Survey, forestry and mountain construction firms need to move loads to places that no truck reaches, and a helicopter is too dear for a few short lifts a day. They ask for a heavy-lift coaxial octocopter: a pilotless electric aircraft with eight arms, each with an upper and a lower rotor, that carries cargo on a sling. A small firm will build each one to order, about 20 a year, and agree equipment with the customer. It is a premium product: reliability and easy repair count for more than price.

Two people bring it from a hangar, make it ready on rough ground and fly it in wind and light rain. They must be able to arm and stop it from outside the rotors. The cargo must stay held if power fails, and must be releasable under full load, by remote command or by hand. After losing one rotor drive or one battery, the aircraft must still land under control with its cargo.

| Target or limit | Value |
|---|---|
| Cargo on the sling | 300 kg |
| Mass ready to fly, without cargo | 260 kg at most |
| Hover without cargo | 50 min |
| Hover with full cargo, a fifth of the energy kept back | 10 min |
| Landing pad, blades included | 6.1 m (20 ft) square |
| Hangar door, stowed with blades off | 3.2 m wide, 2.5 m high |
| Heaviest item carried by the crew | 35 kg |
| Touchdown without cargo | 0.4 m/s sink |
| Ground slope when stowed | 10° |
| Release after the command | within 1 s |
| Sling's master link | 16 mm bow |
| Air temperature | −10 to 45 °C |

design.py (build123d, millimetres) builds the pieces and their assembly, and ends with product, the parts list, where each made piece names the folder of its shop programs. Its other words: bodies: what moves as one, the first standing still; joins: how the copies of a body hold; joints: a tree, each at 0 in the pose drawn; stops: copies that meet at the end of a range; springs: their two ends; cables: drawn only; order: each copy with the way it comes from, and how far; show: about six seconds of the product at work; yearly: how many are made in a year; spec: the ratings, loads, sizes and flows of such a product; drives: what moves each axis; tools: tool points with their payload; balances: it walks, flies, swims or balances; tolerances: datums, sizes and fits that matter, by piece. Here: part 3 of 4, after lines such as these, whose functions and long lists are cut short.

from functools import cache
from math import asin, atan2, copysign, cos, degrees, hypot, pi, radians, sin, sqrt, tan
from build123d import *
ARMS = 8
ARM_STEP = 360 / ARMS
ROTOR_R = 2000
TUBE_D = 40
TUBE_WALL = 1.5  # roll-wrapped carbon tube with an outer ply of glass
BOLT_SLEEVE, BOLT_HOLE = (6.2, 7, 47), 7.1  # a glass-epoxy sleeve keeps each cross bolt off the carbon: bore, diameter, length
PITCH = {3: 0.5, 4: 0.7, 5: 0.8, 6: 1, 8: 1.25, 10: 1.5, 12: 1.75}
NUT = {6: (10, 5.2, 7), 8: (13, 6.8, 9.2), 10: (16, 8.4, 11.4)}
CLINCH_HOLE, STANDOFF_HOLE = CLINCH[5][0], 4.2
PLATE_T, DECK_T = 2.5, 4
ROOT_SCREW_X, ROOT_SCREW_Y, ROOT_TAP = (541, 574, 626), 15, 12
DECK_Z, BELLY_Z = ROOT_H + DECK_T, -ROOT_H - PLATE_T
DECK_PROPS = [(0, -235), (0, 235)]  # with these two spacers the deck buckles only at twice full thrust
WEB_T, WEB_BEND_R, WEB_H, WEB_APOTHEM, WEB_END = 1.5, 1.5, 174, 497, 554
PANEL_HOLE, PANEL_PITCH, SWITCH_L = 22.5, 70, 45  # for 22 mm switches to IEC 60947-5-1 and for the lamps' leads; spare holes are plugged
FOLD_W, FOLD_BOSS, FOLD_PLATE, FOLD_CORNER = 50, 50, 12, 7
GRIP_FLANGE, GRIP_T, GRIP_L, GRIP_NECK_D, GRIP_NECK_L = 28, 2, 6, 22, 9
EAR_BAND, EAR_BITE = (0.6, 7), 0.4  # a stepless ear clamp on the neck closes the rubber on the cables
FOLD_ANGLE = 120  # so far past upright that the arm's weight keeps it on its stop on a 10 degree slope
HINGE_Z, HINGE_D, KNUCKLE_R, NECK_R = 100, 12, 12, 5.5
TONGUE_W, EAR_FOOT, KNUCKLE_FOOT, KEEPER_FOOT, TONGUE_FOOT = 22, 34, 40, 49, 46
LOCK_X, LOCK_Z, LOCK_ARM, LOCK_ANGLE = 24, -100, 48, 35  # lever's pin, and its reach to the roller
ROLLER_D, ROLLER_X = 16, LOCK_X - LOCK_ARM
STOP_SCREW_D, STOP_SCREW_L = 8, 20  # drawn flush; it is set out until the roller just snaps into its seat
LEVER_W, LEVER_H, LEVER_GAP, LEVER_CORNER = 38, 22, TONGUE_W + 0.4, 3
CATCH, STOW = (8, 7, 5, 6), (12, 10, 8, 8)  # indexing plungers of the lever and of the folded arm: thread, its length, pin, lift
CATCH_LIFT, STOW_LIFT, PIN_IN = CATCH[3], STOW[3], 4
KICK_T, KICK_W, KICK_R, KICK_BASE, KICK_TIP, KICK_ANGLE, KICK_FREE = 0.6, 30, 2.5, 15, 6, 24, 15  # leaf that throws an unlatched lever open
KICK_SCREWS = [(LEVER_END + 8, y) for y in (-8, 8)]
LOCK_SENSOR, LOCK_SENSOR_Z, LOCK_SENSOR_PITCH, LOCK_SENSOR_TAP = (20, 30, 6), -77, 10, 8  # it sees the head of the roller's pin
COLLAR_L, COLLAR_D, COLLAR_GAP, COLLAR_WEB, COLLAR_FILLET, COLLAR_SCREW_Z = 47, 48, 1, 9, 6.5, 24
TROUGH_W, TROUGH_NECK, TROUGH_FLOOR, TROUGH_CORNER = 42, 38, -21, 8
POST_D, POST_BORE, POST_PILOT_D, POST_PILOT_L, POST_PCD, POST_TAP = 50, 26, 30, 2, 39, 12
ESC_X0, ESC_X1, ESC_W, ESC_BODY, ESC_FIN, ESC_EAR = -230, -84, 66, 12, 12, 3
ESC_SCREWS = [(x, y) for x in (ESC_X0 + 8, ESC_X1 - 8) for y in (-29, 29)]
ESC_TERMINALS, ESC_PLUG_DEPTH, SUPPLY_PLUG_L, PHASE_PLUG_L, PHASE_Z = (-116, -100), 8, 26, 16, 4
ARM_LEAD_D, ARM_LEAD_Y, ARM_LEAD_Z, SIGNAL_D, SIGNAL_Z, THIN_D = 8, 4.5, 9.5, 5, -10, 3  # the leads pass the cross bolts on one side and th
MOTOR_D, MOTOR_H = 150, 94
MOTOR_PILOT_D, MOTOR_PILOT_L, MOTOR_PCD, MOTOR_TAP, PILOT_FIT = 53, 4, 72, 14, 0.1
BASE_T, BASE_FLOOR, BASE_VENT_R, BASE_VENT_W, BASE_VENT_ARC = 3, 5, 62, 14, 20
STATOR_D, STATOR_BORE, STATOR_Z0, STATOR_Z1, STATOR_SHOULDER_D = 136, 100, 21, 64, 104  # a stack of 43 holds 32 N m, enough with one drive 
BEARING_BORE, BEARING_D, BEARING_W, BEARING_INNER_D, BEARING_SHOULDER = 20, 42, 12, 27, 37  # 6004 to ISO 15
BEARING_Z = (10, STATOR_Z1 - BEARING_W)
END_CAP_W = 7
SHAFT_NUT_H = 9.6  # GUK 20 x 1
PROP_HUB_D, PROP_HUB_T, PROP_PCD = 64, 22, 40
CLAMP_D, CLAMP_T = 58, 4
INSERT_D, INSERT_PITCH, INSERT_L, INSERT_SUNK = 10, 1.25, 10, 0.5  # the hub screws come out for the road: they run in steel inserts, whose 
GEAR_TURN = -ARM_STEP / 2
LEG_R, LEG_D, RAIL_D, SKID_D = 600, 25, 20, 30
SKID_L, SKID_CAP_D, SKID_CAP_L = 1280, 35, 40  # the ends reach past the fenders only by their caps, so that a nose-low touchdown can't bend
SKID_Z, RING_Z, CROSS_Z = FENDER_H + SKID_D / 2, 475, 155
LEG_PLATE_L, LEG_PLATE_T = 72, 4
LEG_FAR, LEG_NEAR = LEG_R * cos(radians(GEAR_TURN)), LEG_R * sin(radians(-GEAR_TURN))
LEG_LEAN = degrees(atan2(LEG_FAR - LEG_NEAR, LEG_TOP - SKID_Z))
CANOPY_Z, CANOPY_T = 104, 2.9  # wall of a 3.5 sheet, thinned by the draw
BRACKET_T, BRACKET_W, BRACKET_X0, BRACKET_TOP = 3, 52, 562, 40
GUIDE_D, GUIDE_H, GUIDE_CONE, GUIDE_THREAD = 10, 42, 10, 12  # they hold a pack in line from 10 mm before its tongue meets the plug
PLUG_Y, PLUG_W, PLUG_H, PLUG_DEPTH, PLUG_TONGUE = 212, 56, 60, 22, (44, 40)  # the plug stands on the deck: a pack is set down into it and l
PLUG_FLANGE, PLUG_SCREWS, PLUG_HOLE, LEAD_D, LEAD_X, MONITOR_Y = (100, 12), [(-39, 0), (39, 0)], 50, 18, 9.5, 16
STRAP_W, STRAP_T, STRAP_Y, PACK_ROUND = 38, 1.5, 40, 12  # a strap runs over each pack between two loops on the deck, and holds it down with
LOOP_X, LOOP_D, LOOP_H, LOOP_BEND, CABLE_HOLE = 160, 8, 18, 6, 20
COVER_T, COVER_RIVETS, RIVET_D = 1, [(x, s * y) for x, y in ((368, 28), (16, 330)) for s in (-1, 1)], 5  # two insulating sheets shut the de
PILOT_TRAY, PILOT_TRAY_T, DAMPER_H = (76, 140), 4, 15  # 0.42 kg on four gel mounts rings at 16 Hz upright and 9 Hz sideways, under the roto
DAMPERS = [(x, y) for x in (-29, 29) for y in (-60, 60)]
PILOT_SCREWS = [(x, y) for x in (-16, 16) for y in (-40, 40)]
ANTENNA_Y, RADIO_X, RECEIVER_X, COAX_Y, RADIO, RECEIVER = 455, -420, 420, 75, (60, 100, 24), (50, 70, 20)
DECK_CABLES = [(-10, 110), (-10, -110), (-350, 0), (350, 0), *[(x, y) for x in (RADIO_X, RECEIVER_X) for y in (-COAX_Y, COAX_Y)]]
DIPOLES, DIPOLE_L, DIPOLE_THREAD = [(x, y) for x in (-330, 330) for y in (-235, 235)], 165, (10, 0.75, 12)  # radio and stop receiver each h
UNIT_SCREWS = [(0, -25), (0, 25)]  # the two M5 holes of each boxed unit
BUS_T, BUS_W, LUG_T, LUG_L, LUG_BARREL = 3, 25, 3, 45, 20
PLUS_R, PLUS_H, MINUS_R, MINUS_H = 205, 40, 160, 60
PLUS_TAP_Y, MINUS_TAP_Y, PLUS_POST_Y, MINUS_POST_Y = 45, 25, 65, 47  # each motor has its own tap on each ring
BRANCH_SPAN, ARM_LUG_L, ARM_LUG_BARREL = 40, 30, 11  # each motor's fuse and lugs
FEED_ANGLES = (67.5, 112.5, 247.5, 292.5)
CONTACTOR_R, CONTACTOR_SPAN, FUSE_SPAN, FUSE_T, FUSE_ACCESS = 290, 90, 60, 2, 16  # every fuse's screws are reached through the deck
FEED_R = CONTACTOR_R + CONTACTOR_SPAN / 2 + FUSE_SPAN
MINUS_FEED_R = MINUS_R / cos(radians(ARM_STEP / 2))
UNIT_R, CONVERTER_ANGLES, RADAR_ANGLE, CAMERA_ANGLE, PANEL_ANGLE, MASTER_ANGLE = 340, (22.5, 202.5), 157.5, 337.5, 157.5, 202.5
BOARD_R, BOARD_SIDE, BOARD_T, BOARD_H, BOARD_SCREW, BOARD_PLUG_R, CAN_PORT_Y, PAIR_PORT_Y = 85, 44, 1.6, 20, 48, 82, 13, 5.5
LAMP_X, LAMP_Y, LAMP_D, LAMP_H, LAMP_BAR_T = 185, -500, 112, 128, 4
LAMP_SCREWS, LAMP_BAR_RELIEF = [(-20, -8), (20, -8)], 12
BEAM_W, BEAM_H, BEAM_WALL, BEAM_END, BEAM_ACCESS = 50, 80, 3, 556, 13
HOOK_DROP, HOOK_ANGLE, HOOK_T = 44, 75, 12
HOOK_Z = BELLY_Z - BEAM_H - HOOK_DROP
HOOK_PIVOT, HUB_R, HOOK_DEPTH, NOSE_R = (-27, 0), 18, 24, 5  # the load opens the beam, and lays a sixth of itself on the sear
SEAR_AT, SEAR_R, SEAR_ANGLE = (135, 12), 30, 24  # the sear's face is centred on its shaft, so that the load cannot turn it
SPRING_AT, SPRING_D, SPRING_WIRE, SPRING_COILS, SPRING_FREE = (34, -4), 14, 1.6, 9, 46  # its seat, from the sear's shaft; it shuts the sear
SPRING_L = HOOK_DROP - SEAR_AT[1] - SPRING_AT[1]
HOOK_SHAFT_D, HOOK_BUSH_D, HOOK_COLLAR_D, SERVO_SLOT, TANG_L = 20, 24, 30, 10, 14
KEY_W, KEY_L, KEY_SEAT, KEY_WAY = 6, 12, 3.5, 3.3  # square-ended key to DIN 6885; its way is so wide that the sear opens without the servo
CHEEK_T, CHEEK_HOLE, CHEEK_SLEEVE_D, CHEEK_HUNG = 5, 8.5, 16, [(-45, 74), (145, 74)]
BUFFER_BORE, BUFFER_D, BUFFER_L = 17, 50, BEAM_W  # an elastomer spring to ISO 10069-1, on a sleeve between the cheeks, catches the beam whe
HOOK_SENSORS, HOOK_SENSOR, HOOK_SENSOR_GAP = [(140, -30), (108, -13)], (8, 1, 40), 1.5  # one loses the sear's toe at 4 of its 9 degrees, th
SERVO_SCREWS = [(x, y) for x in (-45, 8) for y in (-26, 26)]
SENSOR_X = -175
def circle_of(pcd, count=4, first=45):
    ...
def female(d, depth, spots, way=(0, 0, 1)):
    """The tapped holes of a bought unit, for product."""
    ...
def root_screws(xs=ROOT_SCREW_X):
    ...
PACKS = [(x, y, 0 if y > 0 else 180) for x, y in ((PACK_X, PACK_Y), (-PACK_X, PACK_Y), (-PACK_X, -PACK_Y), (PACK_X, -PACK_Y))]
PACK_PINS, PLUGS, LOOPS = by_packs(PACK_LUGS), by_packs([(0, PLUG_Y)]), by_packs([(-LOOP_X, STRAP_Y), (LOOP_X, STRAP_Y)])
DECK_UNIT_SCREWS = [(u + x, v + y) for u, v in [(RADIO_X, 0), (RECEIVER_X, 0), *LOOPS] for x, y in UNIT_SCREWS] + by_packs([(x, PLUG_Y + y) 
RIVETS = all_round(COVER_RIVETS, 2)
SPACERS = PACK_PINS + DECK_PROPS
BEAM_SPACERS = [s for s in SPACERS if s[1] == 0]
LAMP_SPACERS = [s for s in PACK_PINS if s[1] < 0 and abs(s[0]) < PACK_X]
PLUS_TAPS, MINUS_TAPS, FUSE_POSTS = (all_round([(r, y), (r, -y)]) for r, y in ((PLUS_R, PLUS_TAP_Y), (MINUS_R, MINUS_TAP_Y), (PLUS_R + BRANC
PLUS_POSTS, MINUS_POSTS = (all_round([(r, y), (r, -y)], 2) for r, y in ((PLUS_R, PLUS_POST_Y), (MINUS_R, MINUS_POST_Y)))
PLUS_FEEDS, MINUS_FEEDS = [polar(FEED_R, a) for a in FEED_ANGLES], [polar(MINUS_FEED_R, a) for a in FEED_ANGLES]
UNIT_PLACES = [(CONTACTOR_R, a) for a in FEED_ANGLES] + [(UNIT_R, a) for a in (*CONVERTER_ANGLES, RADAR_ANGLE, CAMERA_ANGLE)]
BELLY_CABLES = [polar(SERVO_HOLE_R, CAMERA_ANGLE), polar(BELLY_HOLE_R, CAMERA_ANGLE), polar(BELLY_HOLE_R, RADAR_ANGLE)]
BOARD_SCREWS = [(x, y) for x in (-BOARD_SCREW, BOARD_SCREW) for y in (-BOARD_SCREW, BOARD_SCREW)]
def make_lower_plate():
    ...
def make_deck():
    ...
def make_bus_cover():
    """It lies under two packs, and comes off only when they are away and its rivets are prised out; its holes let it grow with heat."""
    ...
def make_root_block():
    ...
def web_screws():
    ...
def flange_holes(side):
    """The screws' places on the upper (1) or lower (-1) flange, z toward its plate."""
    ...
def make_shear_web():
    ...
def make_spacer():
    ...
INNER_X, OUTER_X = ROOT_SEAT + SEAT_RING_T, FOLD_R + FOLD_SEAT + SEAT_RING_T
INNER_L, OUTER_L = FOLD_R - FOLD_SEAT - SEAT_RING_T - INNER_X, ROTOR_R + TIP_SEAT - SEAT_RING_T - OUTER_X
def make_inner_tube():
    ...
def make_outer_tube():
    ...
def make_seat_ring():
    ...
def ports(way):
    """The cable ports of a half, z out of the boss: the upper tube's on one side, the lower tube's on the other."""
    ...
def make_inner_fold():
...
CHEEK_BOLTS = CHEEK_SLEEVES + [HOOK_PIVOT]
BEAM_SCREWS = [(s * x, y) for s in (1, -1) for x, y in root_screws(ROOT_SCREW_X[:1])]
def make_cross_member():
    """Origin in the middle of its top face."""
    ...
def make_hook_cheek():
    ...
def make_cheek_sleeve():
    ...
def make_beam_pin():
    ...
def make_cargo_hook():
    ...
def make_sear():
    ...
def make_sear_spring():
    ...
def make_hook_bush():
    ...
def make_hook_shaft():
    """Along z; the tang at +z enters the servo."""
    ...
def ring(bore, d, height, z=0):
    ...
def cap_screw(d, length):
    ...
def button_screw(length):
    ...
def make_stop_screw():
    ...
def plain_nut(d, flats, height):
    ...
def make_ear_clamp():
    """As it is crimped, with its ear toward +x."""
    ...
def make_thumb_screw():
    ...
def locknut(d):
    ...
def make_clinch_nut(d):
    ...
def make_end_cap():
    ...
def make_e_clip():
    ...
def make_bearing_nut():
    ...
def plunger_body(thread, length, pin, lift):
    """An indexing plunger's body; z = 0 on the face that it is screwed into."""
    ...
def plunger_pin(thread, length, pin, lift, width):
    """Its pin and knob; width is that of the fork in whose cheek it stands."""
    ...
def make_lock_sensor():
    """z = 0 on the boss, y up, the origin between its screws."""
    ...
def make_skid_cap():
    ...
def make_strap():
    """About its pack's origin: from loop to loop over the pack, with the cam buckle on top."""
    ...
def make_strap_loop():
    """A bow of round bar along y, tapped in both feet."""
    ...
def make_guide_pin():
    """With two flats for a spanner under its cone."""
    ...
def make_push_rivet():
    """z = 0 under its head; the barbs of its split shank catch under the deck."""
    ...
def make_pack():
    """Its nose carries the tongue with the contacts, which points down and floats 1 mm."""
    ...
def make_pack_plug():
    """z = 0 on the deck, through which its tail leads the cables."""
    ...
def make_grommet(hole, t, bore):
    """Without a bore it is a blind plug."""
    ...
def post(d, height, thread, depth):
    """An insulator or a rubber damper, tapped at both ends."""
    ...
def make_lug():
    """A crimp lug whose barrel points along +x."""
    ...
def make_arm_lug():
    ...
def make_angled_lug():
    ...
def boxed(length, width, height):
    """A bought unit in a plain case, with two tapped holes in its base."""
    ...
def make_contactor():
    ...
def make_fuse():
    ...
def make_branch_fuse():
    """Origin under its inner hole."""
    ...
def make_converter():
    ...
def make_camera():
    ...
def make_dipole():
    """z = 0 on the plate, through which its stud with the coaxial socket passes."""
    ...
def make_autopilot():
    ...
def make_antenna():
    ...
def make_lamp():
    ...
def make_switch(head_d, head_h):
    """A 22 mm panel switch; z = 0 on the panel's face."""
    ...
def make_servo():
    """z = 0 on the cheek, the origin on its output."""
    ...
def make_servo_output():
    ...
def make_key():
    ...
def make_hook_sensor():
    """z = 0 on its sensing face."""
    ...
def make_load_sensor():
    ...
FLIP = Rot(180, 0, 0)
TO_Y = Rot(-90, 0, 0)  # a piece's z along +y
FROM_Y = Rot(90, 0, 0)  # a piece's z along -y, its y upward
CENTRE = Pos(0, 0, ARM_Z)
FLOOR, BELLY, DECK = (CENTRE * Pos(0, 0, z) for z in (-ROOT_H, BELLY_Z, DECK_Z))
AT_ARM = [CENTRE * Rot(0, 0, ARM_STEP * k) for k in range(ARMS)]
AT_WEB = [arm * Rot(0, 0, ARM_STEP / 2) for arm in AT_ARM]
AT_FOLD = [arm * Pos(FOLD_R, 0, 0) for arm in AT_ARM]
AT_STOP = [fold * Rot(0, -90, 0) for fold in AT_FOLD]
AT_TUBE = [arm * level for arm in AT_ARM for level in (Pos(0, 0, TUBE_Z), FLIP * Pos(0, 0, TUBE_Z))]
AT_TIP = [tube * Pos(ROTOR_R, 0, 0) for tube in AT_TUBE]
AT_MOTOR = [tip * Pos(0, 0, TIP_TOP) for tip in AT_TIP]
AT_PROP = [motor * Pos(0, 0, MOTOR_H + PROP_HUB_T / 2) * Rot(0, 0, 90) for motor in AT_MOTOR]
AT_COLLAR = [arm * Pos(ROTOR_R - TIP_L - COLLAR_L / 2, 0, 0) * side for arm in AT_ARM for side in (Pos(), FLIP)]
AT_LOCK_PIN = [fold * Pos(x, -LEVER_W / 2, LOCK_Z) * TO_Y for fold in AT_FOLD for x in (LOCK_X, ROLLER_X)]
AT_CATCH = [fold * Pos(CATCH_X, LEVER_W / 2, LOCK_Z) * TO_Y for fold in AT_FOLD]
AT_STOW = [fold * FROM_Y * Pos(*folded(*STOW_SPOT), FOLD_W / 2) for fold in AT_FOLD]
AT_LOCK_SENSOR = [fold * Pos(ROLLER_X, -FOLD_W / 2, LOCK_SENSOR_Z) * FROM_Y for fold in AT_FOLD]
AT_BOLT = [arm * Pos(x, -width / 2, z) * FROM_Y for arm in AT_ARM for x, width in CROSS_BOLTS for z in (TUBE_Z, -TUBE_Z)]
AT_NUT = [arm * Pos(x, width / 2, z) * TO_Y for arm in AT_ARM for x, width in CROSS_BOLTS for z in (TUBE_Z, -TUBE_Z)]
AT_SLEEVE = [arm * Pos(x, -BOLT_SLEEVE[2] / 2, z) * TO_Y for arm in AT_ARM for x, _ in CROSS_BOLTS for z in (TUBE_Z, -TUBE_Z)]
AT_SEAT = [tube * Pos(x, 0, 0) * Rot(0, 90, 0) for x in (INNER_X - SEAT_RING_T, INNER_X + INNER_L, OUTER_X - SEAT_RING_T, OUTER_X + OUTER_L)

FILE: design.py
AT_PORT = [fold * port for fold in AT_FOLD for port in ports(-1) + ports(1)]
GEAR = Rot(0, 0, GEAR_TURN)
GEAR_SIDES = [GEAR, GEAR * Rot(0, 0, 180)]
AT_PACK = [DECK * Pos(x, y, COVER_T) * Rot(0, 0, turn) for x, y, turn in PACKS]
AT_PLUG = [pack * Pos(0, PLUG_Y, -COVER_T) for pack in AT_PACK]
AT_DIPOLE = [BELLY * Pos(spot) * FLIP for spot in DIPOLES]
AT_FEED = [FLOOR * Rot(0, 0, a) for a in FEED_ANGLES]
AT_CONVERTER = [FLOOR * Rot(0, 0, a) * Pos(UNIT_R, 0, 0) for a in CONVERTER_ANGLES]
AT_RADAR, AT_CAMERA = (BELLY * Rot(0, 0, a) * Pos(UNIT_R, 0, 0) * FLIP for a in (RADAR_ANGLE, CAMERA_ANGLE))
AT_LAMP = [BELLY * Pos(s * LAMP_X, LAMP_Y, -LAMP_BAR_T) for s in (-1, 1)]
WEB_HOLES = {(k, s): web * Pos(WEB_APOTHEM, s * PANEL_PITCH / 2, 0) * Rot(0, 90, 0) for k, web in enumerate(AT_WEB) for s in (-1, 1)}
SWITCH_HOLES = [(int(angle // ARM_STEP), s) for angle, s in ((PANEL_ANGLE, -1), (PANEL_ANGLE, 1), (MASTER_ANGLE, -1))]
LAMP_HOLES = [(5, 1), (6, -1)]
SPARE_HOLES = [hole for hole in WEB_HOLES if hole not in SWITCH_HOLES + LAMP_HOLES]
AT_PANEL = [WEB_HOLES[hole] * Pos(0, 0, WEB_T) for hole in SWITCH_HOLES]
AT_PILOT = DECK * Pos(0, 0, DAMPER_H)
AT_BOARD = BELLY * Pos(0, 0, BOARD_H)
AT_CANOPY = CENTRE * Pos(0, 0, CANOPY_Z)
AT_SKIRT = [AT_CANOPY * Rot(0, 0, a) * skirt_screw(reach) for a, reach in CANOPY_FIXINGS]
AT_HOOK = CENTRE * Pos(0, 0, HOOK_Z) * FROM_Y
AT_PIVOT, AT_SEAR = AT_HOOK * Pos(HOOK_PIVOT), AT_HOOK * Pos(SEAR_AT)
AT_SERVO, AT_SPRING = AT_SEAR * Pos(0, 0, BEAM_W / 2 + CHEEK_T), AT_SEAR * Pos(SPRING_AT) * TO_Y
AT_HOOK_SENSOR = [AT_HOOK * Pos(x, y, -HOOK_T / 2 - HOOK_SENSOR_GAP) * FLIP for x, y in HOOK_SENSORS]
BRACKET_ARMS, BEAM_ARMS = (0, 2, 4, 6), (0, 4)
DECK_SCREWS = [AT_ARM[k] * Pos(x, y, DECK_Z) for k in range(ARMS) for x, y in root_screws(ROOT_SCREW_X[:1] if k in BRACKET_ARMS else ROOT_SCREW_X)]
DECK_SCREWS += [DECK * Pos(spot) for spot in DECK_PROPS]
BELLY_SCREWS = [AT_ARM[k] * Pos(x, y, BELLY_Z) * FLIP for k in range(ARMS) if k not in BEAM_ARMS for x, y in root_screws(ROOT_SCREW_X[:1])]
BELLY_SCREWS += [BELLY * Pos(s) * FLIP for s in SPACERS if s not in BEAM_SPACERS + LAMP_SPACERS]
AT_PLUS_TAP, AT_MINUS_TAP = ([FLOOR * Rot(0, 0, ARM_STEP * k) * Pos(r, s * y, h + BUS_T) for k in range(ARMS) for s in (1, -1)]
                             for r, y, h in ((PLUS_R, PLUS_TAP_Y, PLUS_H), (MINUS_R, MINUS_TAP_Y, MINUS_H)))
AT_PLUS_LUG = [tap * Pos(BRANCH_SPAN, 0, -LUG_T) for tap in AT_PLUS_TAP]
AT_MINUS_FEED = [feed * Pos(MINUS_FEED_R, 0, MINUS_H + BUS_T) for feed in AT_FEED]
TAP_SCREWS = [tap * Pos(x, 0, FUSE_T) for tap in AT_PLUS_TAP for x in (0, BRANCH_SPAN)] + [tap * Pos(0, 0, LUG_T) for tap in AT_MINUS_TAP]
TERMINAL_SCREWS = [FLOOR * Pos(x, y, h + BUS_T) for spots, h in ((PLUS_POSTS, PLUS_H), (MINUS_POSTS, MINUS_H)) for x, y in spots] + [lug * Pos(0, 0, LUG_T) for lug in AT_MINUS_FEED]
TERMINAL_SCREWS += [feed * Pos(r, 0, PLUS_H + t) for feed in AT_FEED for r, t in ((CONTACTOR_R - CONTACTOR_SPAN / 2, BUS_T), (FEED_R - FUSE_SPAN, FUSE_T), (FEED_R, FUSE_T + LUG_T))]
SHORT_POSTS, TALL_POSTS = PLUS_POSTS + PLUS_FEEDS, MINUS_POSTS + MINUS_FEEDS

if __name__ == "__main__":
    upright_leg, slanted_leg, side_rail, end_rail, cross_rail = make_upright_leg(), make_slanted_leg(), make_side_rail(), make_end_rail(), make_cross_rail()
    right_rail, left_rail, skid, skid_cap, fender, leg_plate = make_right_corner_rail(), make_left_corner_rail(), make_skid(), make_skid_cap(), make_skid_fender(), make_leg_plate()
    root_block, shear_web, spacer, inner_tube, outer_tube = make_root_block(), make_shear_web(), make_spacer(), make_inner_tube(), make_outer_tube()
    inner_fold, outer_fold, hinge_bush, hinge_pin, hinge_washer = make_inner_fold(), make_outer_fold(), make_hinge_bush(), make_hinge_pin(), ring(10.5, 20, 2)
    lever, lever_spring, roller, lock_pin, clip, lock_sensor = make_lock_lever(), make_lever_spring(), make_lock_roller(), make_lock_pin(), make_e_clip(), make_lock_sensor()
    catch_body, catch_pin, stow_body, stow_pin = plunger_body(*CATCH), plunger_pin(*CATCH, LEVER_W), plunger_body(*STOW), plunger_pin(*STOW, FOLD_W)
    collar, housing, tip_post, controller, supply_plug, phase_plug = make_collar_half(), make_tip_housing(), make_tip_post(), make_controller(), make_arm_plug(SUPPLY_PLUG_L), make_arm_plug(PHASE_PLUG_L)
    base, stator, magnets, cap, shaft, bearing_nut = make_motor_base(), make_stator(), make_magnet_ring(), make_rotor_cap(), make_rotor_shaft(), make_bearing_nut()
    outer_ring, inner_ring = ring(BEARING_INNER_D + 0.1, BEARING_D, BEARING_W), ring(BEARING_BORE, BEARING_INNER_D, BEARING_W)
    clockwise, anticlockwise, clamp_plate, bearing_spacer, end_cap = propeller(-1), propeller(1), make_clamp_plate(), make_bearing_spacer(), make_end_cap()
    side_bracket, clinch_nut, busbar_nut, thumb_screw = make_side_bracket(), make_clinch_nut(5), make_clinch_nut(6), make_thumb_screw()
    flange_screw, stop_screw, stop_nut, deck_grommet = button_screw(8), make_stop_screw(), plain_nut(STOP_SCREW_D, *NUT[STOP_SCREW_D][:2]), make_grommet(CABLE_HOLE, DECK_T, CABLE_HOLE - 6)
    seat_ring, bolt_sleeve, grip, sensor_grip, ear_clamp, insert = make_seat_ring(), ring(*BOLT_SLEEVE), make_cable_grip(), make_sensor_grip(), make_ear_clamp(), ring(6, INSERT_D, INSERT_L)
    pack, strap, strap_loop, plug, guide_pin, bus_cover, rivet = make_pack(), make_strap(), make_strap_loop(), make_pack_plug(), make_guide_pin(), make_bus_cover(), make_push_rivet()
    dipole, dipole_nut, hook_sensor, sensor_nut = make_dipole(), plain_nut(DIPOLE_THREAD[0], 16, 5), make_hook_sensor(), plain_nut(HOOK_SENSOR[0], 13, 4)
    lug, angled_lug, arm_lug, branch_fuse = make_lug(), make_angled_lug(), make_arm_lug(), make_branch_fuse()
    web_grommet, web_plug = make_grommet(PANEL_HOLE, WEB_T, SIGNAL_D), make_grommet(PANEL_HOLE, WEB_T, 0)
    short_post, tall_post, fuse_post, damper = post(26, PLUS_H, 8, 16), post(26, MINUS_H, 8, 16), post(20, PLUS_H, 6, 12), post(15, DAMPER_H, 4, 7)
    contactor, fuse, converter, antenna, lamp, standoff = make_contactor(), make_fuse(), make_converter(), make_antenna(), make_lamp(), ring(3, STANDOFF_HOLE, BOARD_H)
    cheek, cheek_sleeve, hook_bush, small_grommet, ring_nut = make_hook_cheek(), make_cheek_sleeve(), make_hook_bush(), make_grommet(CABLE_HOLE, PLATE_T, SIGNAL_D), ring(22, 28, 6)
    assembly = Compound(children=[
        *[side * Pos(LEG_FAR, y, SKID_Z) * Rot(0, -90, 0) * upright_leg for side in GEAR_SIDES for y in (-LEG_NEAR, LEG_NEAR)],  # Upright leg
        *[side * Pos(LEG_FAR, y, SKID_Z) * Rot(0, -90 - LEG_LEAN, 0) * slanted_leg for side in GEAR_SIDES for y in (-LEG_FAR, LEG_FAR)],  # Slanted leg
        *[side * Pos(LEG_FAR, -LEG_NEAR, RING_Z) * Rot(0, 0, 90) * side_rail for side in GEAR_SIDES],  # Side rail
        *[side * Pos(-slant_x(RING_Z), -LEG_FAR, RING_Z) * end_rail for side in GEAR_SIDES],  # End rail
        *[side * Pos(-slant_x(CROSS_Z), -LEG_FAR, CROSS_Z) * cross_rail for side in GEAR_SIDES],  # Cross rail
        *[side * Pos(LEG_FAR, LEG_NEAR, RING_Z) * Rot(0, 0, CORNER_ANGLE) * right_rail for side in GEAR_SIDES],  # Right corner rail
        *[side * Pos(LEG_FAR, -LEG_NEAR, RING_Z) * Rot(0, 0, -CORNER_ANGLE) * left_rail for side in GEAR_SIDES],  # Left corner rail
        *[side * Pos(LEG_FAR, -SKID_L / 2, SKID_Z) * Rot(0, 0, 90) * skid for side in GEAR_SIDES],  # Skid
        *[side * Pos(LEG_FAR, 0, SKID_Z) * Rot(0, 0, 90) * fender for side in GEAR_SIDES],  # Skid fender
        *[side * Pos(LEG_FAR, s * SKID_L / 2, SKID_Z) * Rot(-90 * s, 0, 0) * skid_cap for side in GEAR_SIDES for s in (-1, 1)],  # Skid cap
        *[arm * Pos(LEG_R, 0, BELLY_Z - LEG_PLATE_T) * leg_plate for arm in AT_ARM],  # Leg plate
        *[arm * Pos(x, y, BELLY_Z - LEG_PLATE_T) * FLIP * cap_screw(6, 16) for arm in AT_ARM for x, y in root_screws(ROOT_SCREW_X[1:])],  # Leg screw, thread lock
        BELLY * make_lower_plate(),  # Lower plate-1
        DECK * Pos(0, 0, -DECK_T) * make_deck(),  # Deck-1
        *[arm * root_block for arm in AT_ARM],  # Root block
        *[place * cap_screw(6, 12) for place in BELLY_SCREWS + DECK_SCREWS],  # Plate screw, thread lock
        *[web * shear_web for web in AT_WEB],  # Shear web
        *[web * place * cap_screw(5, 10) for web in AT_WEB for place in web_screws()],  # Web screw, thread lock
        *[web * place * Pos(0, 0, t) * flange_screw for side, t in ((-1, PLATE_T), (1, DECK_T)) for web in AT_WEB for place in flange_holes(side)],  # Flange screw, thread lock
        *[CENTRE * Pos(spot) * spacer for spot in SPACERS],  # Spacer
        *[tube * Pos(INNER_X, 0, 0) * inner_tube for tube in AT_TUBE],  # Inner tube
        *[tube * Pos(OUTER_X, 0, 0) * outer_tube for tube in AT_TUBE],  # Outer tube
        *[place * seat_ring for place in AT_SEAT],  # Seat ring
        *[place * bolt_sleeve for place in AT_SLEEVE],  # Bolt sleeve
        *[place * cap_screw(6, 60) for place in AT_BOLT],  # Cross bolt
        *[place * locknut(6) for place in AT_NUT],  # Cross nut
        *[fold * inner_fold for fold in AT_FOLD],  # Inner fold half
        *[fold * outer_fold for fold in AT_FOLD],  # Outer fold half
        *[fold * Pos(0, s * TONGUE_W / 2, HINGE_Z) * Rot(90 * s, 0, 0) * hinge_bush for fold in AT_FOLD for s in (-1, 1)],  # Hinge bush
        *[fold * Pos(0, -FOLD_W / 2, HINGE_Z) * TO_Y * Rot(0, 0, 30) * hinge_pin for fold in AT_FOLD],  # Hinge pin
        *[fold * Pos(0, FOLD_W / 2, HINGE_Z) * TO_Y * hinge_washer for fold in AT_FOLD],  # Hinge washer
        *[fold * Pos(0, FOLD_W / 2 + 2, HINGE_Z) * TO_Y * locknut(10) for fold in AT_FOLD],  # Hinge nut
        *[place * Pos(0, 0, STOP_SCREW_L) * stop_screw for place in AT_STOP],  # Stop screw
        *[place * Pos(0, 0, FOLD_PLATE) * stop_nut for place in AT_STOP],  # Stop nut
        *[fold * lever for fold in AT_FOLD],  # Lock lever
        *[fold * lever_spring for fold in AT_FOLD],  # Lever spring
        *[fold * Pos(x, y, GRIP_Z + KICK_T) * cap_screw(4, 8) for fold in AT_FOLD for x, y in KICK_SCREWS],  # Lever screw, thread lock
        *[fold * Pos(ROLLER_X, -TONGUE_W / 2, LOCK_Z) * TO_Y * roller for fold in AT_FOLD],  # Lock roller
        *[place * lock_pin for place in AT_LOCK_PIN],  # Lock pin
        *[place * Pos(0, 0, CLIP_Z) * Rot(0, 0, -90) * clip for place in AT_LOCK_PIN],  # Lock clip
        *[place * catch_body for place in AT_CATCH],  # Catch body
        *[place * catch_pin for place in AT_CATCH],  # Catch pin
        *[place * stow_body for place in AT_STOW],  # Stow plunger body
        *[place * stow_pin for place in AT_STOW],  # Stow plunger pin
        *[place * lock_sensor for place in AT_LOCK_SENSOR],  # Lock sensor
        *[place * Pos(s * LOCK_SENSOR_PITCH / 2, 0, LOCK_SENSOR[2]) * cap_screw(3, 12) for place in AT_LOCK_SENSOR for s in (-1, 1)],  # Sensor screw, thread lock
        *[port * grip for k, port in enumerate(AT_PORT) if k % 4 != 1],  # Cable grip
        *[port * sensor_grip for port in AT_PORT[1::4]],  # Sensor grip
        *[port * Pos(0, 0, GRIP_T + GRIP_NECK_L / 2) * Rot(0, 0, 180 * (k % 4 < 2)) * ear_clamp for k, port in enumerate(AT_PORT)],  # Ear clamp
        *[place * collar for place in AT_COLLAR],  # Collar half
        *[place * Pos(0, COLLAR_WEB, COLLAR_SCREW_Z) * TO_Y * cap_screw(6, 16) for place in AT_COLLAR],  # Collar screw, thread lock
        *[tip * housing for tip in AT_TIP],  # Tip housing
        *[arm * Pos(ROTOR_R, 0, 0) * tip_post for arm in AT_ARM],  # Tip post
        *[tip * Pos(x, y, TROUGH_FLOOR) * cap_screw(5, 14) for tip in AT_TIP for x, y in circle_of(POST_PCD)],  # Post screw, thread lock
        *[motor * controller for motor in AT_MOTOR],  # Motor controller
        *[tip * Pos(ESC_TERMINALS[0], 0, 0) * Rot(0, -90, 0) * supply_plug for tip in AT_TIP],  # Supply plug
        *[tip * Pos(ESC_TERMINALS[1], 0, 0) * Rot(0, 90, 0) * phase_plug for tip in AT_TIP],  # Phase plug
        *[motor * Pos(x, y, ESC_EAR) * cap_screw(4, 8) for motor in AT_MOTOR for x, y in ESC_SCREWS],  # Controller screw, thread lock
        *[motor * base for motor in AT_MOTOR],  # Motor base
        *[motor * Pos(x, y, BASE_FLOOR) * cap_screw(6, 16) for motor in AT_MOTOR for x, y in circle_of(MOTOR_PCD)],  # Motor screw, thread lock
        *[motor * stator for motor in AT_MOTOR],  # Motor stator
        *[motor * Pos(0, 0, z) * outer_ring for motor in AT_MOTOR for z in BEARING_Z],  # Bearing outer ring
        *[motor * Pos(0, 0, z) * inner_ring for motor in AT_MOTOR for z in BEARING_Z],  # Bearing inner ring
        *[motor * Pos(0, 0, BEARING_Z[0] + BEARING_W) * bearing_spacer for motor in AT_MOTOR],  # Bearing spacer
        *[motor * Pos(0, 0, -MOTOR_PILOT_L) * end_cap for motor in AT_MOTOR],  # Bearing end cap
        *[motor * magnets for motor in AT_MOTOR],  # Motor magnet ring
        *[motor * cap for motor in AT_MOTOR],  # Rotor cap
        *[motor * Pos(x, y, MOTOR_H - INSERT_SUNK - INSERT_L) * insert for motor in AT_MOTOR for x, y in circle_of(PROP_PCD)],  # Thread insert
        *[motor * shaft for motor in AT_MOTOR],  # Rotor shaft
        *[motor * Pos(0, 0, BEARING_Z[0] - SHAFT_NUT_H) * bearing_nut for motor in AT_MOTOR],  # Bearing nut
        *[place * clockwise for place in AT_PROP[0::2]],  # Clockwise propeller
        *[place * FLIP * anticlockwise for place in AT_PROP[1::2]],  # Anticlockwise propeller
        *[place * Pos(0, 0, PROP_HUB_T / 2) * clamp_plate for place in AT_PROP],  # Clamp plate
        *[place * Pos(x, y, PROP_HUB_T / 2 + CLAMP_T) * cap_screw(6, 35) for place in AT_PROP for x, y in circle_of(PROP_PCD)],  # Hub screw, thread lock
        AT_CANOPY * make_canopy(),  # Canopy-1
        *[AT_CANOPY * Rot(0, 0, angle) * side_bracket for angle, _ in CANOPY_FIXINGS[:3]],  # Side bracket
        AT_CANOPY * Rot(0, 0, CANOPY_FIXINGS[3][0]) * make_nose_bracket(),  # Nose bracket-1
        *[AT_ARM[k] * Pos(x, y, DECK_Z + BRACKET_T) * cap_screw(6, 16) for k in BRACKET_ARMS for x, y in root_screws(ROOT_SCREW_X[1:])],  # Bracket screw, thread lock
        *[place * Pos(0, 0, -CANOPY_T - BRACKET_T) * FLIP * clinch_nut for place in AT_SKIRT],  # Clinch nut
        *[web * place * Pos(0, 0, -WEB_T) * FLIP * clinch_nut for web in AT_WEB for place in flange_holes(-1) + flange_holes(1)],  # Clinch nut
        *[place * thumb_screw for place in AT_SKIRT],  # Canopy thumb screw
        *[place * pack for place in AT_PACK],  # Battery pack
        *[place * plug for place in AT_PLUG],  # Pack plug
        *[place * strap for place in AT_PACK],  # Pack strap
        *[DECK * Pos(spot) * strap_loop for spot in LOOPS],  # Strap loop
        *[DECK * Pos(spot) * guide_pin for spot in PACK_PINS],  # Guide pin, thread lock
        *[DECK * Rot(0, 0, turn) * bus_cover for turn in (0, 180)],  # Bus cover
        *[DECK * Pos(x, y, COVER_T) * rivet for x, y in RIVETS],  # Cover rivet
        *[BELLY * Pos(spot) * small_grommet for spot in BELLY_CABLES],  # Small grommet
        *[DECK * Pos(x, y, -DECK_T) * deck_grommet for x, y in DECK_CABLES],  # Deck grommet
        *[FLOOR * Pos(spot) * short_post for spot in SHORT_POSTS],  # Short insulator
        *[FLOOR * Pos(spot) * tall_post for spot in TALL_POSTS],  # Tall insulator
        *[BELLY * Pos(spot) * FLIP * cap_screw(8, 16) for spot in SHORT_POSTS + TALL_POSTS],  # Insulator screw, thread lock
        *[FLOOR * Pos(spot) * fuse_post for spot in FUSE_POSTS],  # Fuse insulator
        *[BELLY * Pos(spot) * FLIP * cap_screw(6, 12) for spot in FUSE_POSTS],  # Fuse insulator screw, thread lock
        FLOOR * Pos(0, 0, PLUS_H) * make_plus_busbar(),  # Plus busbar-1
        FLOOR * Pos(0, 0, MINUS_H) * make_minus_busbar(),  # Minus busbar-1
        *[tap * Pos(0, 0, -BUS_T) * FLIP * busbar_nut for tap in AT_PLUS_TAP + AT_MINUS_TAP],  # Busbar nut
        *[tap * branch_fuse for tap in AT_PLUS_TAP],  # Branch fuse
        *[place * arm_lug for place in AT_PLUS_LUG + AT_MINUS_TAP],  # Arm lug
        *[place * cap_screw(6, 12) for place in TAP_SCREWS],  # Tap screw, thread lock
        *[feed * Pos(CONTACTOR_R, 0, 0) * contactor for feed in AT_FEED],  # Contactor
        *[feed * Pos(FEED_R - FUSE_SPAN / 2, 0, PLUS_H) * fuse for feed in AT_FEED],  # Fuse
        *[place * lug for place in AT_MINUS_FEED],  # Cable lug
        *[feed * Pos(FEED_R, 0, PLUS_H + FUSE_T) * angled_lug for feed in AT_FEED],  # Angled lug
        *[place * cap_screw(8, 16) for place in TERMINAL_SCREWS],  # Terminal screw, thread lock
        *[place * converter for place in AT_CONVERTER],  # Converter
        AT_RADAR * boxed(70, 80, 22),  # Height radar-1
        AT_CAMERA * make_camera(),  # Camera-1
        DECK * Pos(RADIO_X, 0, 0) * boxed(*RADIO),  # Radio-1
        DECK * Pos(RECEIVER_X, 0, 0) * boxed(*RECEIVER),  # Stop receiver-1
        *[place * dipole for place in AT_DIPOLE[:2]],  # Radio antenna
        *[place * dipole for place in AT_DIPOLE[2:]],  # Stop antenna
        *[FLOOR * Pos(spot) * dipole_nut for spot in DIPOLES],  # Antenna nut, thread lock
        *[BELLY * Rot(0, 0, a) * Pos(r + x, y, 0) * FLIP * cap_screw(5, 12) for r, a in UNIT_PLACES[:6] for x, y in UNIT_SCREWS],  # Unit screw, thread lock
        *[FLOOR * Rot(0, 0, a) * Pos(r + x, y, 0) * cap_screw(5, 12) for r, a in UNIT_PLACES[6:] for x, y in UNIT_SCREWS],  # Unit screw, thread lock
        *[place * Pos(x, y, LAMP_BAR_T) * cap_screw(5, 12) for place in AT_LAMP for x, y in LAMP_SCREWS],  # Unit screw, thread lock
        *[AT_SERVO * Pos(x, y, -CHEEK_T) * FLIP * cap_screw(5, 12) for x, y in SERVO_SCREWS],  # Unit screw, thread lock
        *[DECK * Pos(x, y, -DECK_T) * FLIP * cap_screw(5, 12) for x, y in DECK_UNIT_SCREWS],  # Unit screw, thread lock

        AT_BOARD * make_safety_board(),  # Safety board-1
        *[BELLY * Pos(spot) * standoff for spot in BOARD_SCREWS],  # Standoff
        *[AT_BOARD * Pos(x, y, BOARD_T) * cap_screw(3, 8) for x, y in BOARD_SCREWS],  # Board screw, thread lock
        *[AT_PILOT * Pos(spot) * FLIP * cap_screw(3, 8) for spot in PILOT_SCREWS],  # Board screw, thread lock
        AT_PANEL[0] * make_switch(40, 30),  # Stop button-1
        AT_PANEL[1] * make_switch(24, 20),  # Arming key switch-1
        AT_PANEL[2] * make_switch(26, 24),  # Master switch-1
        *[place * Pos(0, 0, -WEB_T) * FLIP * ring_nut for place in AT_PANEL],  # Ring nut
        *[WEB_HOLES[hole] * web_grommet for hole in LAMP_HOLES],  # Web grommet
        *[WEB_HOLES[hole] * web_plug for hole in SPARE_HOLES],  # Web plug
        *[DECK * Pos(spot) * damper for spot in DAMPERS],  # Damper
        *[place for x, y in DAMPERS for place in (DECK * Pos(x, y, -DECK_T) * FLIP * cap_screw(4, 8), AT_PILOT * Pos(x, y, PILOT_TRAY_T) * cap_screw(4, 8))],  # Damper screw, thread lock
        AT_PILOT * make_autopilot_tray(),  # Autopilot tray-1
        AT_PILOT * Pos(0, 0, PILOT_TRAY_T) * make_autopilot(),  # Autopilot-1
        *[DECK * Pos(0, y, 0) * antenna for y in (-ANTENNA_Y, ANTENNA_Y)],  # Satellite antenna
        *[DECK * Pos(0, y, -DECK_T) * FLIP * cap_screw(6, 12) for y in (-ANTENNA_Y, ANTENNA_Y)],  # Antenna screw, thread lock
        BELLY * Pos(0, 0, -LAMP_BAR_T) * make_lamp_bar(),  # Lamp bar-1
        *[place * lamp for place in AT_LAMP],  # Landing lamp
        *[BELLY * Pos(x, y, -LAMP_BAR_T) * FLIP * cap_screw(6, 16) for x, y in LAMP_SPACERS],  # Lamp bar screw, thread lock
        BELLY * make_cross_member(),  # Cross-member-1
        *[BELLY * Pos(x, y, -BEAM_WALL) * FLIP * cap_screw(6, 16) for x, y in BEAM_SCREWS + BEAM_SPACERS],  # Cross-member screw, thread lock
        BELLY * Pos(SENSOR_X, 0, -BEAM_H) * make_load_sensor(),  # Load sensor-1
        *[AT_HOOK * Pos(0, 0, z) * cheek for z in (BEAM_W / 2, -BEAM_W / 2 - CHEEK_T)],  # Hook cheek
        *[AT_SEAR * side * Pos(0, 0, BEAM_W / 2) * hook_bush for side in (Pos(), FLIP)],  # Hook bush
        *[AT_PIVOT * side * Pos(0, 0, -HOOK_T / 2) * hook_bush for side in (Pos(), FLIP)],  # Hook bush
        *[AT_HOOK * Pos(x, y, -BEAM_W / 2) * cheek_sleeve for x, y in CHEEK_SLEEVES],  # Cheek sleeve
        AT_HOOK * Pos(*HOOK_STOP, -BUFFER_L / 2) * ring(BUFFER_BORE, BUFFER_D, BUFFER_L),  # Beam buffer-1
        AT_PIVOT * Pos(0, 0, -BEAM_W / 2) * make_beam_pin(),  # Beam pin-1
        *[AT_HOOK * Pos(x, y, BEAM_W / 2 + CHEEK_T) * cap_screw(8, 75) for x, y in CHEEK_BOLTS],  # Cheek bolt
        *[AT_HOOK * Pos(x, y, -BEAM_W / 2 - CHEEK_T) * FLIP * locknut(8) for x, y in CHEEK_BOLTS],  # Cheek nut
        AT_HOOK * Pos(0, 0, -HOOK_T / 2) * make_cargo_hook(),  # Cargo hook-1
        AT_SEAR * Pos(0, 0, -HOOK_T / 2) * make_sear(),  # Sear-1
        AT_SPRING * make_sear_spring(),  # Sear spring-1
        *[AT_SPRING * end * cap_screw(6, 12) for end in (Pos(), Pos(0, 0, SPRING_L) * FLIP)],  # Spring screw, thread lock
        AT_SEAR * Rot(0, 0, 180) * make_hook_shaft(),  # Hook shaft-1
        AT_SEAR * Rot(0, 0, 180) * Pos(0, HOOK_SHAFT_D / 2 - KEY_SEAT, 0) * make_key(),  # Hook key-1
        *[place * hook_sensor for place in AT_HOOK_SENSOR],  # Hook sensor
        *[AT_HOOK * Pos(x, y, 0) * face * sensor_nut for face in (Pos(0, 0, -BEAM_W / 2), Pos(0, 0, -BEAM_W / 2 - CHEEK_T) * FLIP) for x, y in HOOK_SENSORS],  # Sensor nut, thread lock
        AT_SERVO * make_servo(),  # Hook servo-1
        AT_SERVO * make_servo_output(),  # Hook servo output-1
    ])


# ================================================================ product
def made(name, material, finish, **more):
    return name, {"folder": name.lower().replace(" ", "_").replace("-", "_"), "material": material, "finish": finish, **more}


def bought(name, what, finish=None, grams=None, **more):
    return name, {"bought": what, **({"finish": finish, "grams": grams} if grams else {}), **more}


def of(name, group=0, count=1):
    """The copies of a piece in one of its equal groups: one arm's, one motor's."""
    return [f"{name}-{group * count + k + 1}" for k in range(count)]


def every(name, count, first=0):
    return [f"{name}-{first + k + 1}" for k in range(count)]


def point(place, x=0, y=0, z=0):
    return [round(v, 3) for v in (place * Pos(x, y, z)).position]


def way(place, x=0, y=0, z=0):
    return [round(v, 6) for v in ((place * Pos(x, y, z)).position - place.position).normalized()]


def put(copies, place, x=0, y=0, z=0):
    """A step of the order: the copies come from (x, y, z) away, in the coordinates of place."""
    return {"put": [copies] if isinstance(copies, str) else copies, "from": way(place, x, y, z), "travel": round(sqrt(x * x + y * y + z * z))}


def group(name, first, *steps):
    return {"group": name, "steps": [{"put": [first] if isinstance(first, str) else first}, *steps]}


def locked(name):
    return f"{name} screw, thread lock"


AL7075, AL6061, AL5052, STAINLESS = "aluminium 7075-T6", "aluminium 6061-T6", "aluminium 5052-H32", "stainless steel 303"
BLACK, ANODISED, BRIGHT, DARK = "#17181a paint", "black anodised", "aluminium", "#26282b plastic"
BASE_THREADS = female(5, 11, [(x, y, 0) for x, y in UNIT_SCREWS])
SWITCH_THREAD = [{"male": True, "d": 22, "pitch": 1, "from": [0, 0, 0], "to": [0, 0, -12]}]
KIT = "frameless outrunner motor kit 136 x 43, 36 slots 42 poles, 45 rpm/V, 88.8 V, 16 kW peak, sensorless"
PLUNGER, STOW_PLUNGER = (f"indexing plunger M{thread} with spring and locking patch, hardened pin {pin} x {lift}" for thread, _, pin, lift in (CATCH, STOW))
SERVO = "gear servo 12 V 40 W, 20 N m at 12 rpm, IP67, with encoder, CAN and two sensor inputs"
PIECES = dict([
    *[made(name, "structural steel S355", BLACK) for name in ("Upright leg", "Slanted leg", "Side rail", "End rail", "Cross rail", "Right corner rail", "Left corner rail", "Skid", "Leg plate")],
    *[made(name, AL7075, ANODISED) for name in ("Lower plate", "Deck", "Root block", "Hook cheek")],
    *[made(name, AL7075, BRIGHT) for name in ("Inner fold half", "Outer fold half", "Lock lever")],
    *[made(name, AL6061, ANODISED) for name in ("Tip housing", "Tip post", "Motor base", "Rotor cap", "Clamp plate", "Cross-member")],
    *[made(name, AL6061, BRIGHT) for name in ("Collar half", "Spacer", "Lamp bar", "Cheek sleeve", "Bearing spacer")],
    *[made(name, AL5052, ANODISED) for name in ("Shear web", "Side bracket", "Nose bracket")],
    *[made(name, STAINLESS, "stainless steel") for name in ("Lock roller", "Beam pin")],
    *[made(name, "stainless steel 304", "stainless steel") for name in ("Autopilot tray", "Sear spring")],
    made("Lever spring", "stainless spring steel 301", "stainless steel"),
    *[made(name, "alloy steel 42CrMo4", "nickel") for name in ("Hinge pin", "Lock pin", "Hook shaft")],
    *[made(name, "alloy steel 42CrMo4", "zinc steel") for name in ("Rotor shaft", "Cargo hook", "Sear")],
    *[made(name, "phosphor bronze", "bronze") for name in ("Hinge bush", "Hook bush")],
    *[made(name, "copper", "tin") for name in ("Plus busbar", "Minus busbar")],
    made("Canopy", "ASA", "#dc9a48 plastic"),
    made("Safety board", "FR4", "green"),
    *[made(name, "rubber EPDM", "black rubber") for name in ("Skid fender", "Cable grip", "Sensor grip")],
    made("Bus cover", "PC V0", "clear"), made("Seat ring", "PET", "#eeeeee plastic"),
    *[bought(locked(name), f"ISO4762 {size}") for name, size in (
        ("Leg", "M6x16"), ("Plate", "M6x12"), ("Web", "M5x10"), ("Collar", "M6x16"), ("Post", "M5x14"), ("Controller", "M4x8"), ("Motor", "M6x16"), ("Hub", "M6x35"),
        ("Bracket", "M6x16"), ("Insulator", "M8x16"), ("Terminal", "M8x16"), ("Unit", "M5x12"), ("Board", "M3x8"), ("Damper", "M4x8"),
        ("Antenna", "M6x12"), ("Lamp bar", "M6x16"), ("Cross-member", "M6x16"), ("Lever", "M4x8"), ("Sensor", "M3x12"), ("Fuse insulator", "M6x12"), ("Tap", "M6x12"), ("Spring", "M6x12"))],
    bought("Cross bolt", "ISO4762 M6x60"), bought("Cross nut", "ISO7040 M6"), bought("Cheek bolt", "ISO4762 M8x75"), bought("Cheek nut", "ISO7040 M8"),
    bought("Hinge washer", "ISO7089 M10"), bought("Hinge nut", "ISO7040 M10"), bought("Lock clip", "DIN6799 8"),
    bought(locked("Flange"), "ISO7380 M5x8"), bought("Stop screw", f"ISO4026 M{STOP_SCREW_D}x{STOP_SCREW_L}"), bought("Stop nut", f"ISO4032 M{STOP_SCREW_D}"),
    bought("Clinch nut", "CLINCH M5"), bought("Busbar nut", "CLINCH M6"), bought("Standoff", f"STANDOFF M3x{BOARD_H}"),
    bought("Canopy thumb screw", "knurled thumb screw M5x10 with captive nylon washer", "stainless steel", 14, material="stainless steel",
           threads=[{"male": True, "d": 5, "pitch": PITCH[5], "from": [0, 0, 0], "to": [0, 0, -10]}]),
    *[bought(name, f"roll-wrapped carbon tube {TUBE_D} x {TUBE_D - 2 * TUBE_WALL:g} with an outer glass ply, cut to {length}", "#17181a plastic", round(0.28 * length), material="carbon fibre")
      for name, length in (("Inner tube", INNER_L), ("Outer tube", OUTER_L))],
    bought("Bolt sleeve", f"glass-epoxy insulating sleeve for M6, {BOLT_SLEEVE[1]} x {BOLT_SLEEVE[0]}, cut to {BOLT_SLEEVE[2]}", "#b9c08a plastic", 0.7, material="glass-epoxy laminate"),
    bought("Ear clamp", f"stepless ear clamp 19.4 to 22.6, band {EAR_BAND[1]} x {EAR_BAND[0]}", "stainless steel", 3, material="stainless steel"),
    bought("Thread insert", f"key-locking thread insert, screw-locking M6 in M{INSERT_D}x{INSERT_PITCH}, {INSERT_L} long", "stainless steel", 3.5, material="stainless steel",
           threads=[{"male": True, "d": INSERT_D, "pitch": INSERT_PITCH, "from": [0, 0, INSERT_L], "to": [0, 0, 0]}, *female(6, INSERT_L, [(0, 0, INSERT_L)], (0, 0, -1))]),
    # Both bearings of a motor are sealed (2RS) and have C3 play
    bought("Bearing outer ring", "BEARING 6004"), bought("Bearing inner ring", "BEARING 6004"),
    bought("Bearing nut", "self-locking shaft nut GUK M20x1", "zinc steel", 28, material="steel", threads=[{"male": False, "d": 20, "pitch": 1, "from": [0, 0, 0], "to": [0, 0, SHAFT_NUT_H]}]),
    bought("Bearing end cap", f"sealing end cap VK {BEARING_D} x {END_CAP_W}", "black rubber", 8, material="rubber NBR"),
    *[bought(name, what, "stainless steel", grams, material="stainless steel", threads=[{"male": True, "d": d, "pitch": PITCH[d], "from": [0, 0, 0], "to": [0, 0, -length]}])
      for name, what, grams, (d, length, *_) in (("Catch body", PLUNGER, 10, CATCH), ("Stow plunger body", STOW_PLUNGER, 24, STOW))],
    bought("Catch pin", PLUNGER, "stainless steel", 9, material="stainless steel"), bought("Stow plunger pin", STOW_PLUNGER, "stainless steel", 22, material="stainless steel"),
    bought("Lock sensor", "flat inductive proximity sensor 30 x 20 x 6, range 5 mm, 12 V PNP, IP67", DARK, 10),
    bought("Motor stator", KIT, "copper", 1850), bought("Motor magnet ring", KIT, BLACK, 950),
    bought("Motor controller", "potted sensorless motor controller 24S 110 V, 150 A lasting, 250 A peak, CAN with PWM as back-up", BLACK, 430),
    bought("Supply plug", "keyed sealed plug, 2 poles 120 A lasting, 250 A for 10 s, and 6 signal pins", "#e0a018 plastic", 22),
    bought("Phase plug", "keyed sealed plug, 3 poles 150 A lasting, 300 A for 10 s", "#e0a018 plastic", 18),
    bought("Clockwise propeller", "carbon propeller 57.5 x 23.5 in, clockwise", "#17181a plastic", 480, material="carbon fibre"),
    bought("Anticlockwise propeller", "carbon propeller 57.5 x 23.5 in, anticlockwise", "#17181a plastic", 480, material="carbon fibre"),
    bought("Skid cap", f"rubber ferrule for {SKID_D} mm tube", "black rubber", 15, material="rubber EPDM"),
    bought("Battery pack", "lithium battery pack 24S 88.8 V 70 Ah, 7 C lasting, 13 C for 10 s, in a hard IP54 case with locating lugs and a blind-mating tongue, with protection board, thermistors, current sensor and CAN",
           "#4a4e54 plastic", 30000),
    bought("Pack strap", f"polyester lashing strap {STRAP_W} mm with cam buckle, 2.5 kN", "#26282b plastic", 130, material="polyester webbing", flexible=True),
    bought("Pack plug", "keyed blind-mating battery plug for a panel, anti-spark, touch-safe, 2 poles 500 A lasting, 1000 A for 60 s, and 3 data pins", "#e0a018 plastic", 220,
           threads=female(5, 11, [(x, y, 0) for x, y in PLUG_SCREWS])),
    bought("Strap loop", f"bow handle of {LOOP_D} mm bar, 50 between its M5 feet", "stainless steel", 29, material="stainless steel", threads=BASE_THREADS),
    bought("Guide pin, thread lock", f"locating pin {GUIDE_D} x {GUIDE_H} with cone, flats and M6 stud", "stainless steel", 25, material="stainless steel",
           threads=[{"male": True, "d": 6, "pitch": PITCH[6], "from": [0, 0, 0], "to": [0, 0, -GUIDE_THREAD]}]),
    bought("Cover rivet", f"nylon push rivet for a {RIVET_D} mm hole, grip {COVER_T + DECK_T}", "#26282b plastic", 0.3, material="PA6"),
    bought("Short insulator", f"standoff insulator M8 x {PLUS_H}", "#a02820 plastic", 42, threads=female(8, 16, [(0, 0, 0)]) + female(8, 16, [(0, 0, PLUS_H)], (0, 0, -1))),
    bought("Tall insulator", f"standoff insulator M8 x {MINUS_H}", "#a02820 plastic", 56, threads=female(8, 16, [(0, 0, 0)]) + female(8, 16, [(0, 0, MINUS_H)], (0, 0, -1))),
    bought("Fuse insulator", f"standoff insulator M6 x {PLUS_H}", "#a02820 plastic", 24, threads=female(6, 12, [(0, 0, 0)]) + female(6, 12, [(0, 0, PLUS_H)], (0, 0, -1))),
    bought("Cable lug", "tinned crimp lug 95 mm2 M8", "tin", 40, material="copper"), bought("Angled lug", "tinned crimp lug 95 mm2 M8, 90 degrees", "tin", 45, material="copper"),
    bought("Arm lug", "tinned crimp lug 16 mm2 M6", "tin", 7, material="copper"),
    bought("Contactor", "sealed DC contactor 500 A lasting, 1000 A for 60 s, with precharge, coil 12 V 2 W with economiser (it closes on 3.8 A for 130 ms)", DARK, 400,
           threads=BASE_THREADS + female(8, 16, [(s * CONTACTOR_SPAN / 2, 0, PLUS_H) for s in (1, -1)], (0, 0, -1))),
    bought("Fuse", "bolt-down fuse 500 A 125 V DC, slow", "brass", 35), bought("Branch fuse", "bolt-down fuse 150 A 125 V DC", "brass", 20),
    bought("Converter", "DC-DC converter 60 to 120 V in, 12 V 8 A out, fused, with remote off input", BRIGHT, 260, threads=BASE_THREADS),
    bought("Height radar", "radar altimeter 24 GHz, 12 V 2 W, CAN", "#d8dadc plastic", 110, threads=BASE_THREADS),
    bought("Camera", "downward camera 12 V 3 W", DARK, 120, threads=BASE_THREADS),
    bought("Radio", "20 km data and video radio with two antenna sockets, 12 V 8 W", DARK, 160, threads=BASE_THREADS),
    bought("Stop receiver", "flight termination receiver on its own band, 12 V 1 W, with two supply inputs, two antenna sockets, two latching 6 A contacts and an enable input", DARK, 90,
           threads=BASE_THREADS),
    *[bought(name, f"bulkhead dipole antenna {band}, IP67", DARK, 35, threads=[{"male": True, "d": d, "pitch": pitch, "from": [0, 0, 0], "to": [0, 0, -length]}])
      for name, band in (("Radio antenna", "2.4 GHz"), ("Stop antenna", "868 MHz")) for d, pitch, length in [DIPOLE_THREAD]],
    bought("Antenna nut, thread lock", "ISO4035 M{}x{}".format(*DIPOLE_THREAD)), bought("Sensor nut, thread lock", "ISO4035 M{}x{}".format(*HOOK_SENSOR)),
    bought("Hook sensor", "inductive proximity sensor M8x1, range 3 mm, 12 V PNP, IP67", "stainless steel", 14,
           threads=[{"male": True, "d": HOOK_SENSOR[0], "pitch": HOOK_SENSOR[1], "from": [0, 0, HOOK_SENSOR[2]], "to": [0, 0, 0]}]),
    bought("Autopilot", "autopilot with three inertial units, three CAN buses, 16 PWM outputs and two supply inputs, 5 V 3 W", DARK, 75, threads=female(3, 8, [(x, y, 0) for x, y in PILOT_SCREWS])),
    bought("Damper", "silicone gel bobbin mount 15 x 15 M4, 1 N/mm", "black rubber", 7, material="silicone", threads=female(4, 7, [(0, 0, 0)]) + female(4, 7, [(0, 0, DAMPER_H)], (0, 0, -1))),
    bought("Satellite antenna", "RTK satellite receiver and compass on its mast, 5 V 1 W, CAN", "#eeeeee plastic", 110, threads=female(6, 12, [(0, 0, 0)])),
    bought("Landing lamp", "LED landing lamp 12 V 10 W in an aluminium housing, IP65", "#9b9ca6 paint", 380, material="aluminium", threads=female(5, 11, [(x, y, 0) for x, y in LAMP_SCREWS], (0, 0, -1))),
    bought("Stop button", "emergency stop button 22 mm, 2 NC, 6 A", "#c0281e plastic", 45, threads=SWITCH_THREAD),
    bought("Arming key switch", "key switch 22 mm, 2 NO, 6 A", DARK, 50, threads=SWITCH_THREAD),
    bought("Master switch", "rotary switch 22 mm, 2 NC, 6 A", DARK, 45, threads=SWITCH_THREAD),
    bought("Ring nut", "ring nut M22x1", "zinc steel", 6, material="steel", threads=[{"male": False, "d": 22, "pitch": 1, "from": [0, 0, 0], "to": [0, 0, 6]}]),
    *[bought(name, what, "black rubber", grams, material="rubber EPDM") for name, what, grams in (
        ("Web grommet", f"rubber grommet for a {PANEL_HOLE} mm hole and a {SIGNAL_D} mm cable", 3), ("Web plug", f"blind rubber grommet for a {PANEL_HOLE} mm hole", 3),
        ("Small grommet", f"rubber grommet for a {CABLE_HOLE} mm hole and a {SIGNAL_D} mm cable", 3), ("Deck grommet", f"open rubber grommet for a {CABLE_HOLE} mm hole", 2))],
    bought("Load sensor", "bonded strain sensor with amplifier, 12 V, CAN", DARK, 25),
    bought("Hook servo", SERVO, DARK, 720, threads=female(5, 10, [(x, y, 0) for x, y in SERVO_SCREWS])), bought("Hook servo output", SERVO, "steel", 80),
    bought("Hook key", f"parallel key DIN 6885 B {KEY_W}x{KEY_W}, cut to {KEY_L}", "steel", 3, material="steel C45"),
    bought("Beam buffer", f"elastomer spring ISO 10069-1, polyurethane 90 Shore A, {BUFFER_D} x {BUFFER_BORE} x {BUFFER_L}", "black rubber", 105, material="rubber"),
])

ROTORS = [f"{level} rotor {k + 1}" for k in range(ARMS) for level in ("upper", "lower")]
PROPELLERS = [f"{hand} propeller-{k + 1}" for k in range(ARMS) for hand in ("Clockwise", "Anticlockwise")]
GRIPS = [[upper, f"Sensor grip-{k + 1}", *outer] for k in range(ARMS) for upper, *outer in [of("Cable grip", k, 3)]]
SEAT_RINGS = [[of("Seat ring", end * ARMS + k, 2) for end in range(4)] for k in range(ARMS)]
BODIES, JOINTS, STOPS, DRIVES = {"frame": []}, [], [], []
for k in range(ARMS):
    n, fold = k + 1, AT_FOLD[k]
    BODIES[f"outer arm {n}"] = [
        *of("Outer fold half", k), *of("Tip post", k), *every("Cross bolt", 4, 8 * k + 4), *every("Cross nut", 4, 8 * k + 4), *of("Bearing outer ring", k, 4),
        *[c for name in ("Hinge bush", "Outer tube", "Collar half", locked("Collar"), "Tip housing", "Motor controller", "Supply plug", "Phase plug", "Motor base", "Motor stator", "Bearing end cap")
          for c in of(name, k, 2)], *GRIPS[k][2:], *every("Ear clamp", 2, 4 * k + 2), *every("Bolt sleeve", 4, 8 * k + 4), *SEAT_RINGS[k][2], *SEAT_RINGS[k][3],
        *[c for name in ("Post", "Controller", "Motor") for c in of(locked(name), k, 8)]]
    # The roller and both pins are free to turn, and are listed with the lever
    BODIES[f"lever {n}"] = [*of("Lock lever", k), *of("Lock roller", k), *of("Catch body", k), *of("Lock pin", k, 2), *of("Lock clip", k, 2), *of("Lever spring", k), *of(locked("Lever"), k, 2)]
    BODIES[f"catch {n}"], BODIES[f"stow pin {n}"] = of("Catch pin", k), of("Stow plunger pin", k)
    JOINTS += [
        {"name": f"fold {n}", "type": "hinge", "on": "frame", "moves": f"outer arm {n}", "at": point(fold, z=HINGE_Z), "axis": way(fold, y=-1), "range": [0, FOLD_ANGLE],
         "after": {f"catch {n}": CATCH_LIFT, f"lock {n}": LOCK_ANGLE, f"stow {n}": STOW_LIFT}, "holds_by": [f"Lock roller-{n}", f"Inner fold half-{n}"]},
        {"name": f"lock {n}", "type": "hinge", "on": f"outer arm {n}", "moves": f"lever {n}", "at": point(fold, LOCK_X, 0, LOCK_Z), "axis": way(fold, y=-1), "range": [0, LOCK_ANGLE],
         "after": {f"catch {n}": CATCH_LIFT}, "holds_by": [f"Catch pin-{n}", f"Inner fold half-{n}"]},
        {"name": f"catch {n}", "type": "slide", "on": f"lever {n}", "moves": f"catch {n}", "at": point(AT_CATCH[k]), "axis": way(fold, y=1), "range": [0, CATCH_LIFT],
         "holds_by": [f"Catch pin-{n}", f"Catch body-{n}"]},
        {"name": f"stow {n}", "type": "slide", "on": "frame", "moves": f"stow pin {n}", "at": point(AT_STOW[k]), "axis": way(fold, y=-1), "range": [0, STOW_LIFT],
         "holds_by": [f"Stow plunger pin-{n}", f"Stow plunger body-{n}"]}]
    STOPS += [{"joint": f"stow {n}", "at": at, "between": [f"Stow plunger pin-{n}", f"Stow plunger body-{n}"]} for at in (0, STOW_LIFT)]
    STOPS += [{"joint": f"fold {n}", "at": at, "between": [f"Outer fold half-{n}", f"Inner fold half-{n}"]} for at in (0, FOLD_ANGLE)]
    STOPS += [{"joint": f"lock {n}", "at": 0, "between": [f"Lock roller-{n}", f"Inner fold half-{n}"]}, {"joint": f"lock {n}", "at": LOCK_ANGLE, "between": [f"Lock lever-{n}", f"Outer fold half-{n}"]}]
    STOPS += [{"joint": f"catch {n}", "at": at, "between": [f"Catch pin-{n}", f"Catch body-{n}"]} for at in (0, CATCH_LIFT)]
# The controller holds each motor to the kit's 16 kW: the peak torque is there up to 2,500 rpm, and 47 N m at full speed.
for m, rotor in enumerate(ROTORS):
    BODIES[rotor] = [PROPELLERS[m], *[f"{name}-{m + 1}" for name in ("Motor magnet ring", "Rotor cap", "Rotor shaft", "Bearing spacer", "Bearing nut", "Clamp plate")], *of("Bearing inner ring", m, 2),
                     *of("Thread insert", m, 4), *of(locked("Hub"), m, 4)]
    JOINTS.append({"name": rotor, "type": "hinge", "on": f"outer arm {m // 2 + 1}", "moves": rotor, "at": point(AT_MOTOR[m], z=STATOR_Z1), "axis": way(AT_MOTOR[m], z=-1)})
    DRIVES.append({"joint": rotor, "by": [f"Motor stator-{m + 1}", f"Motor magnet ring-{m + 1}"], "rated": 32, "peak": 55, "speed": 2950 * 6, "brake": False})
BODIES |= {"hook shaft": ["Hook shaft-1", "Hook key-1", "Hook servo output-1"], "sear": ["Sear-1", *of(locked("Spring"))], "load beam": ["Cargo hook-1", *of("Hook bush", 1, 2)]}
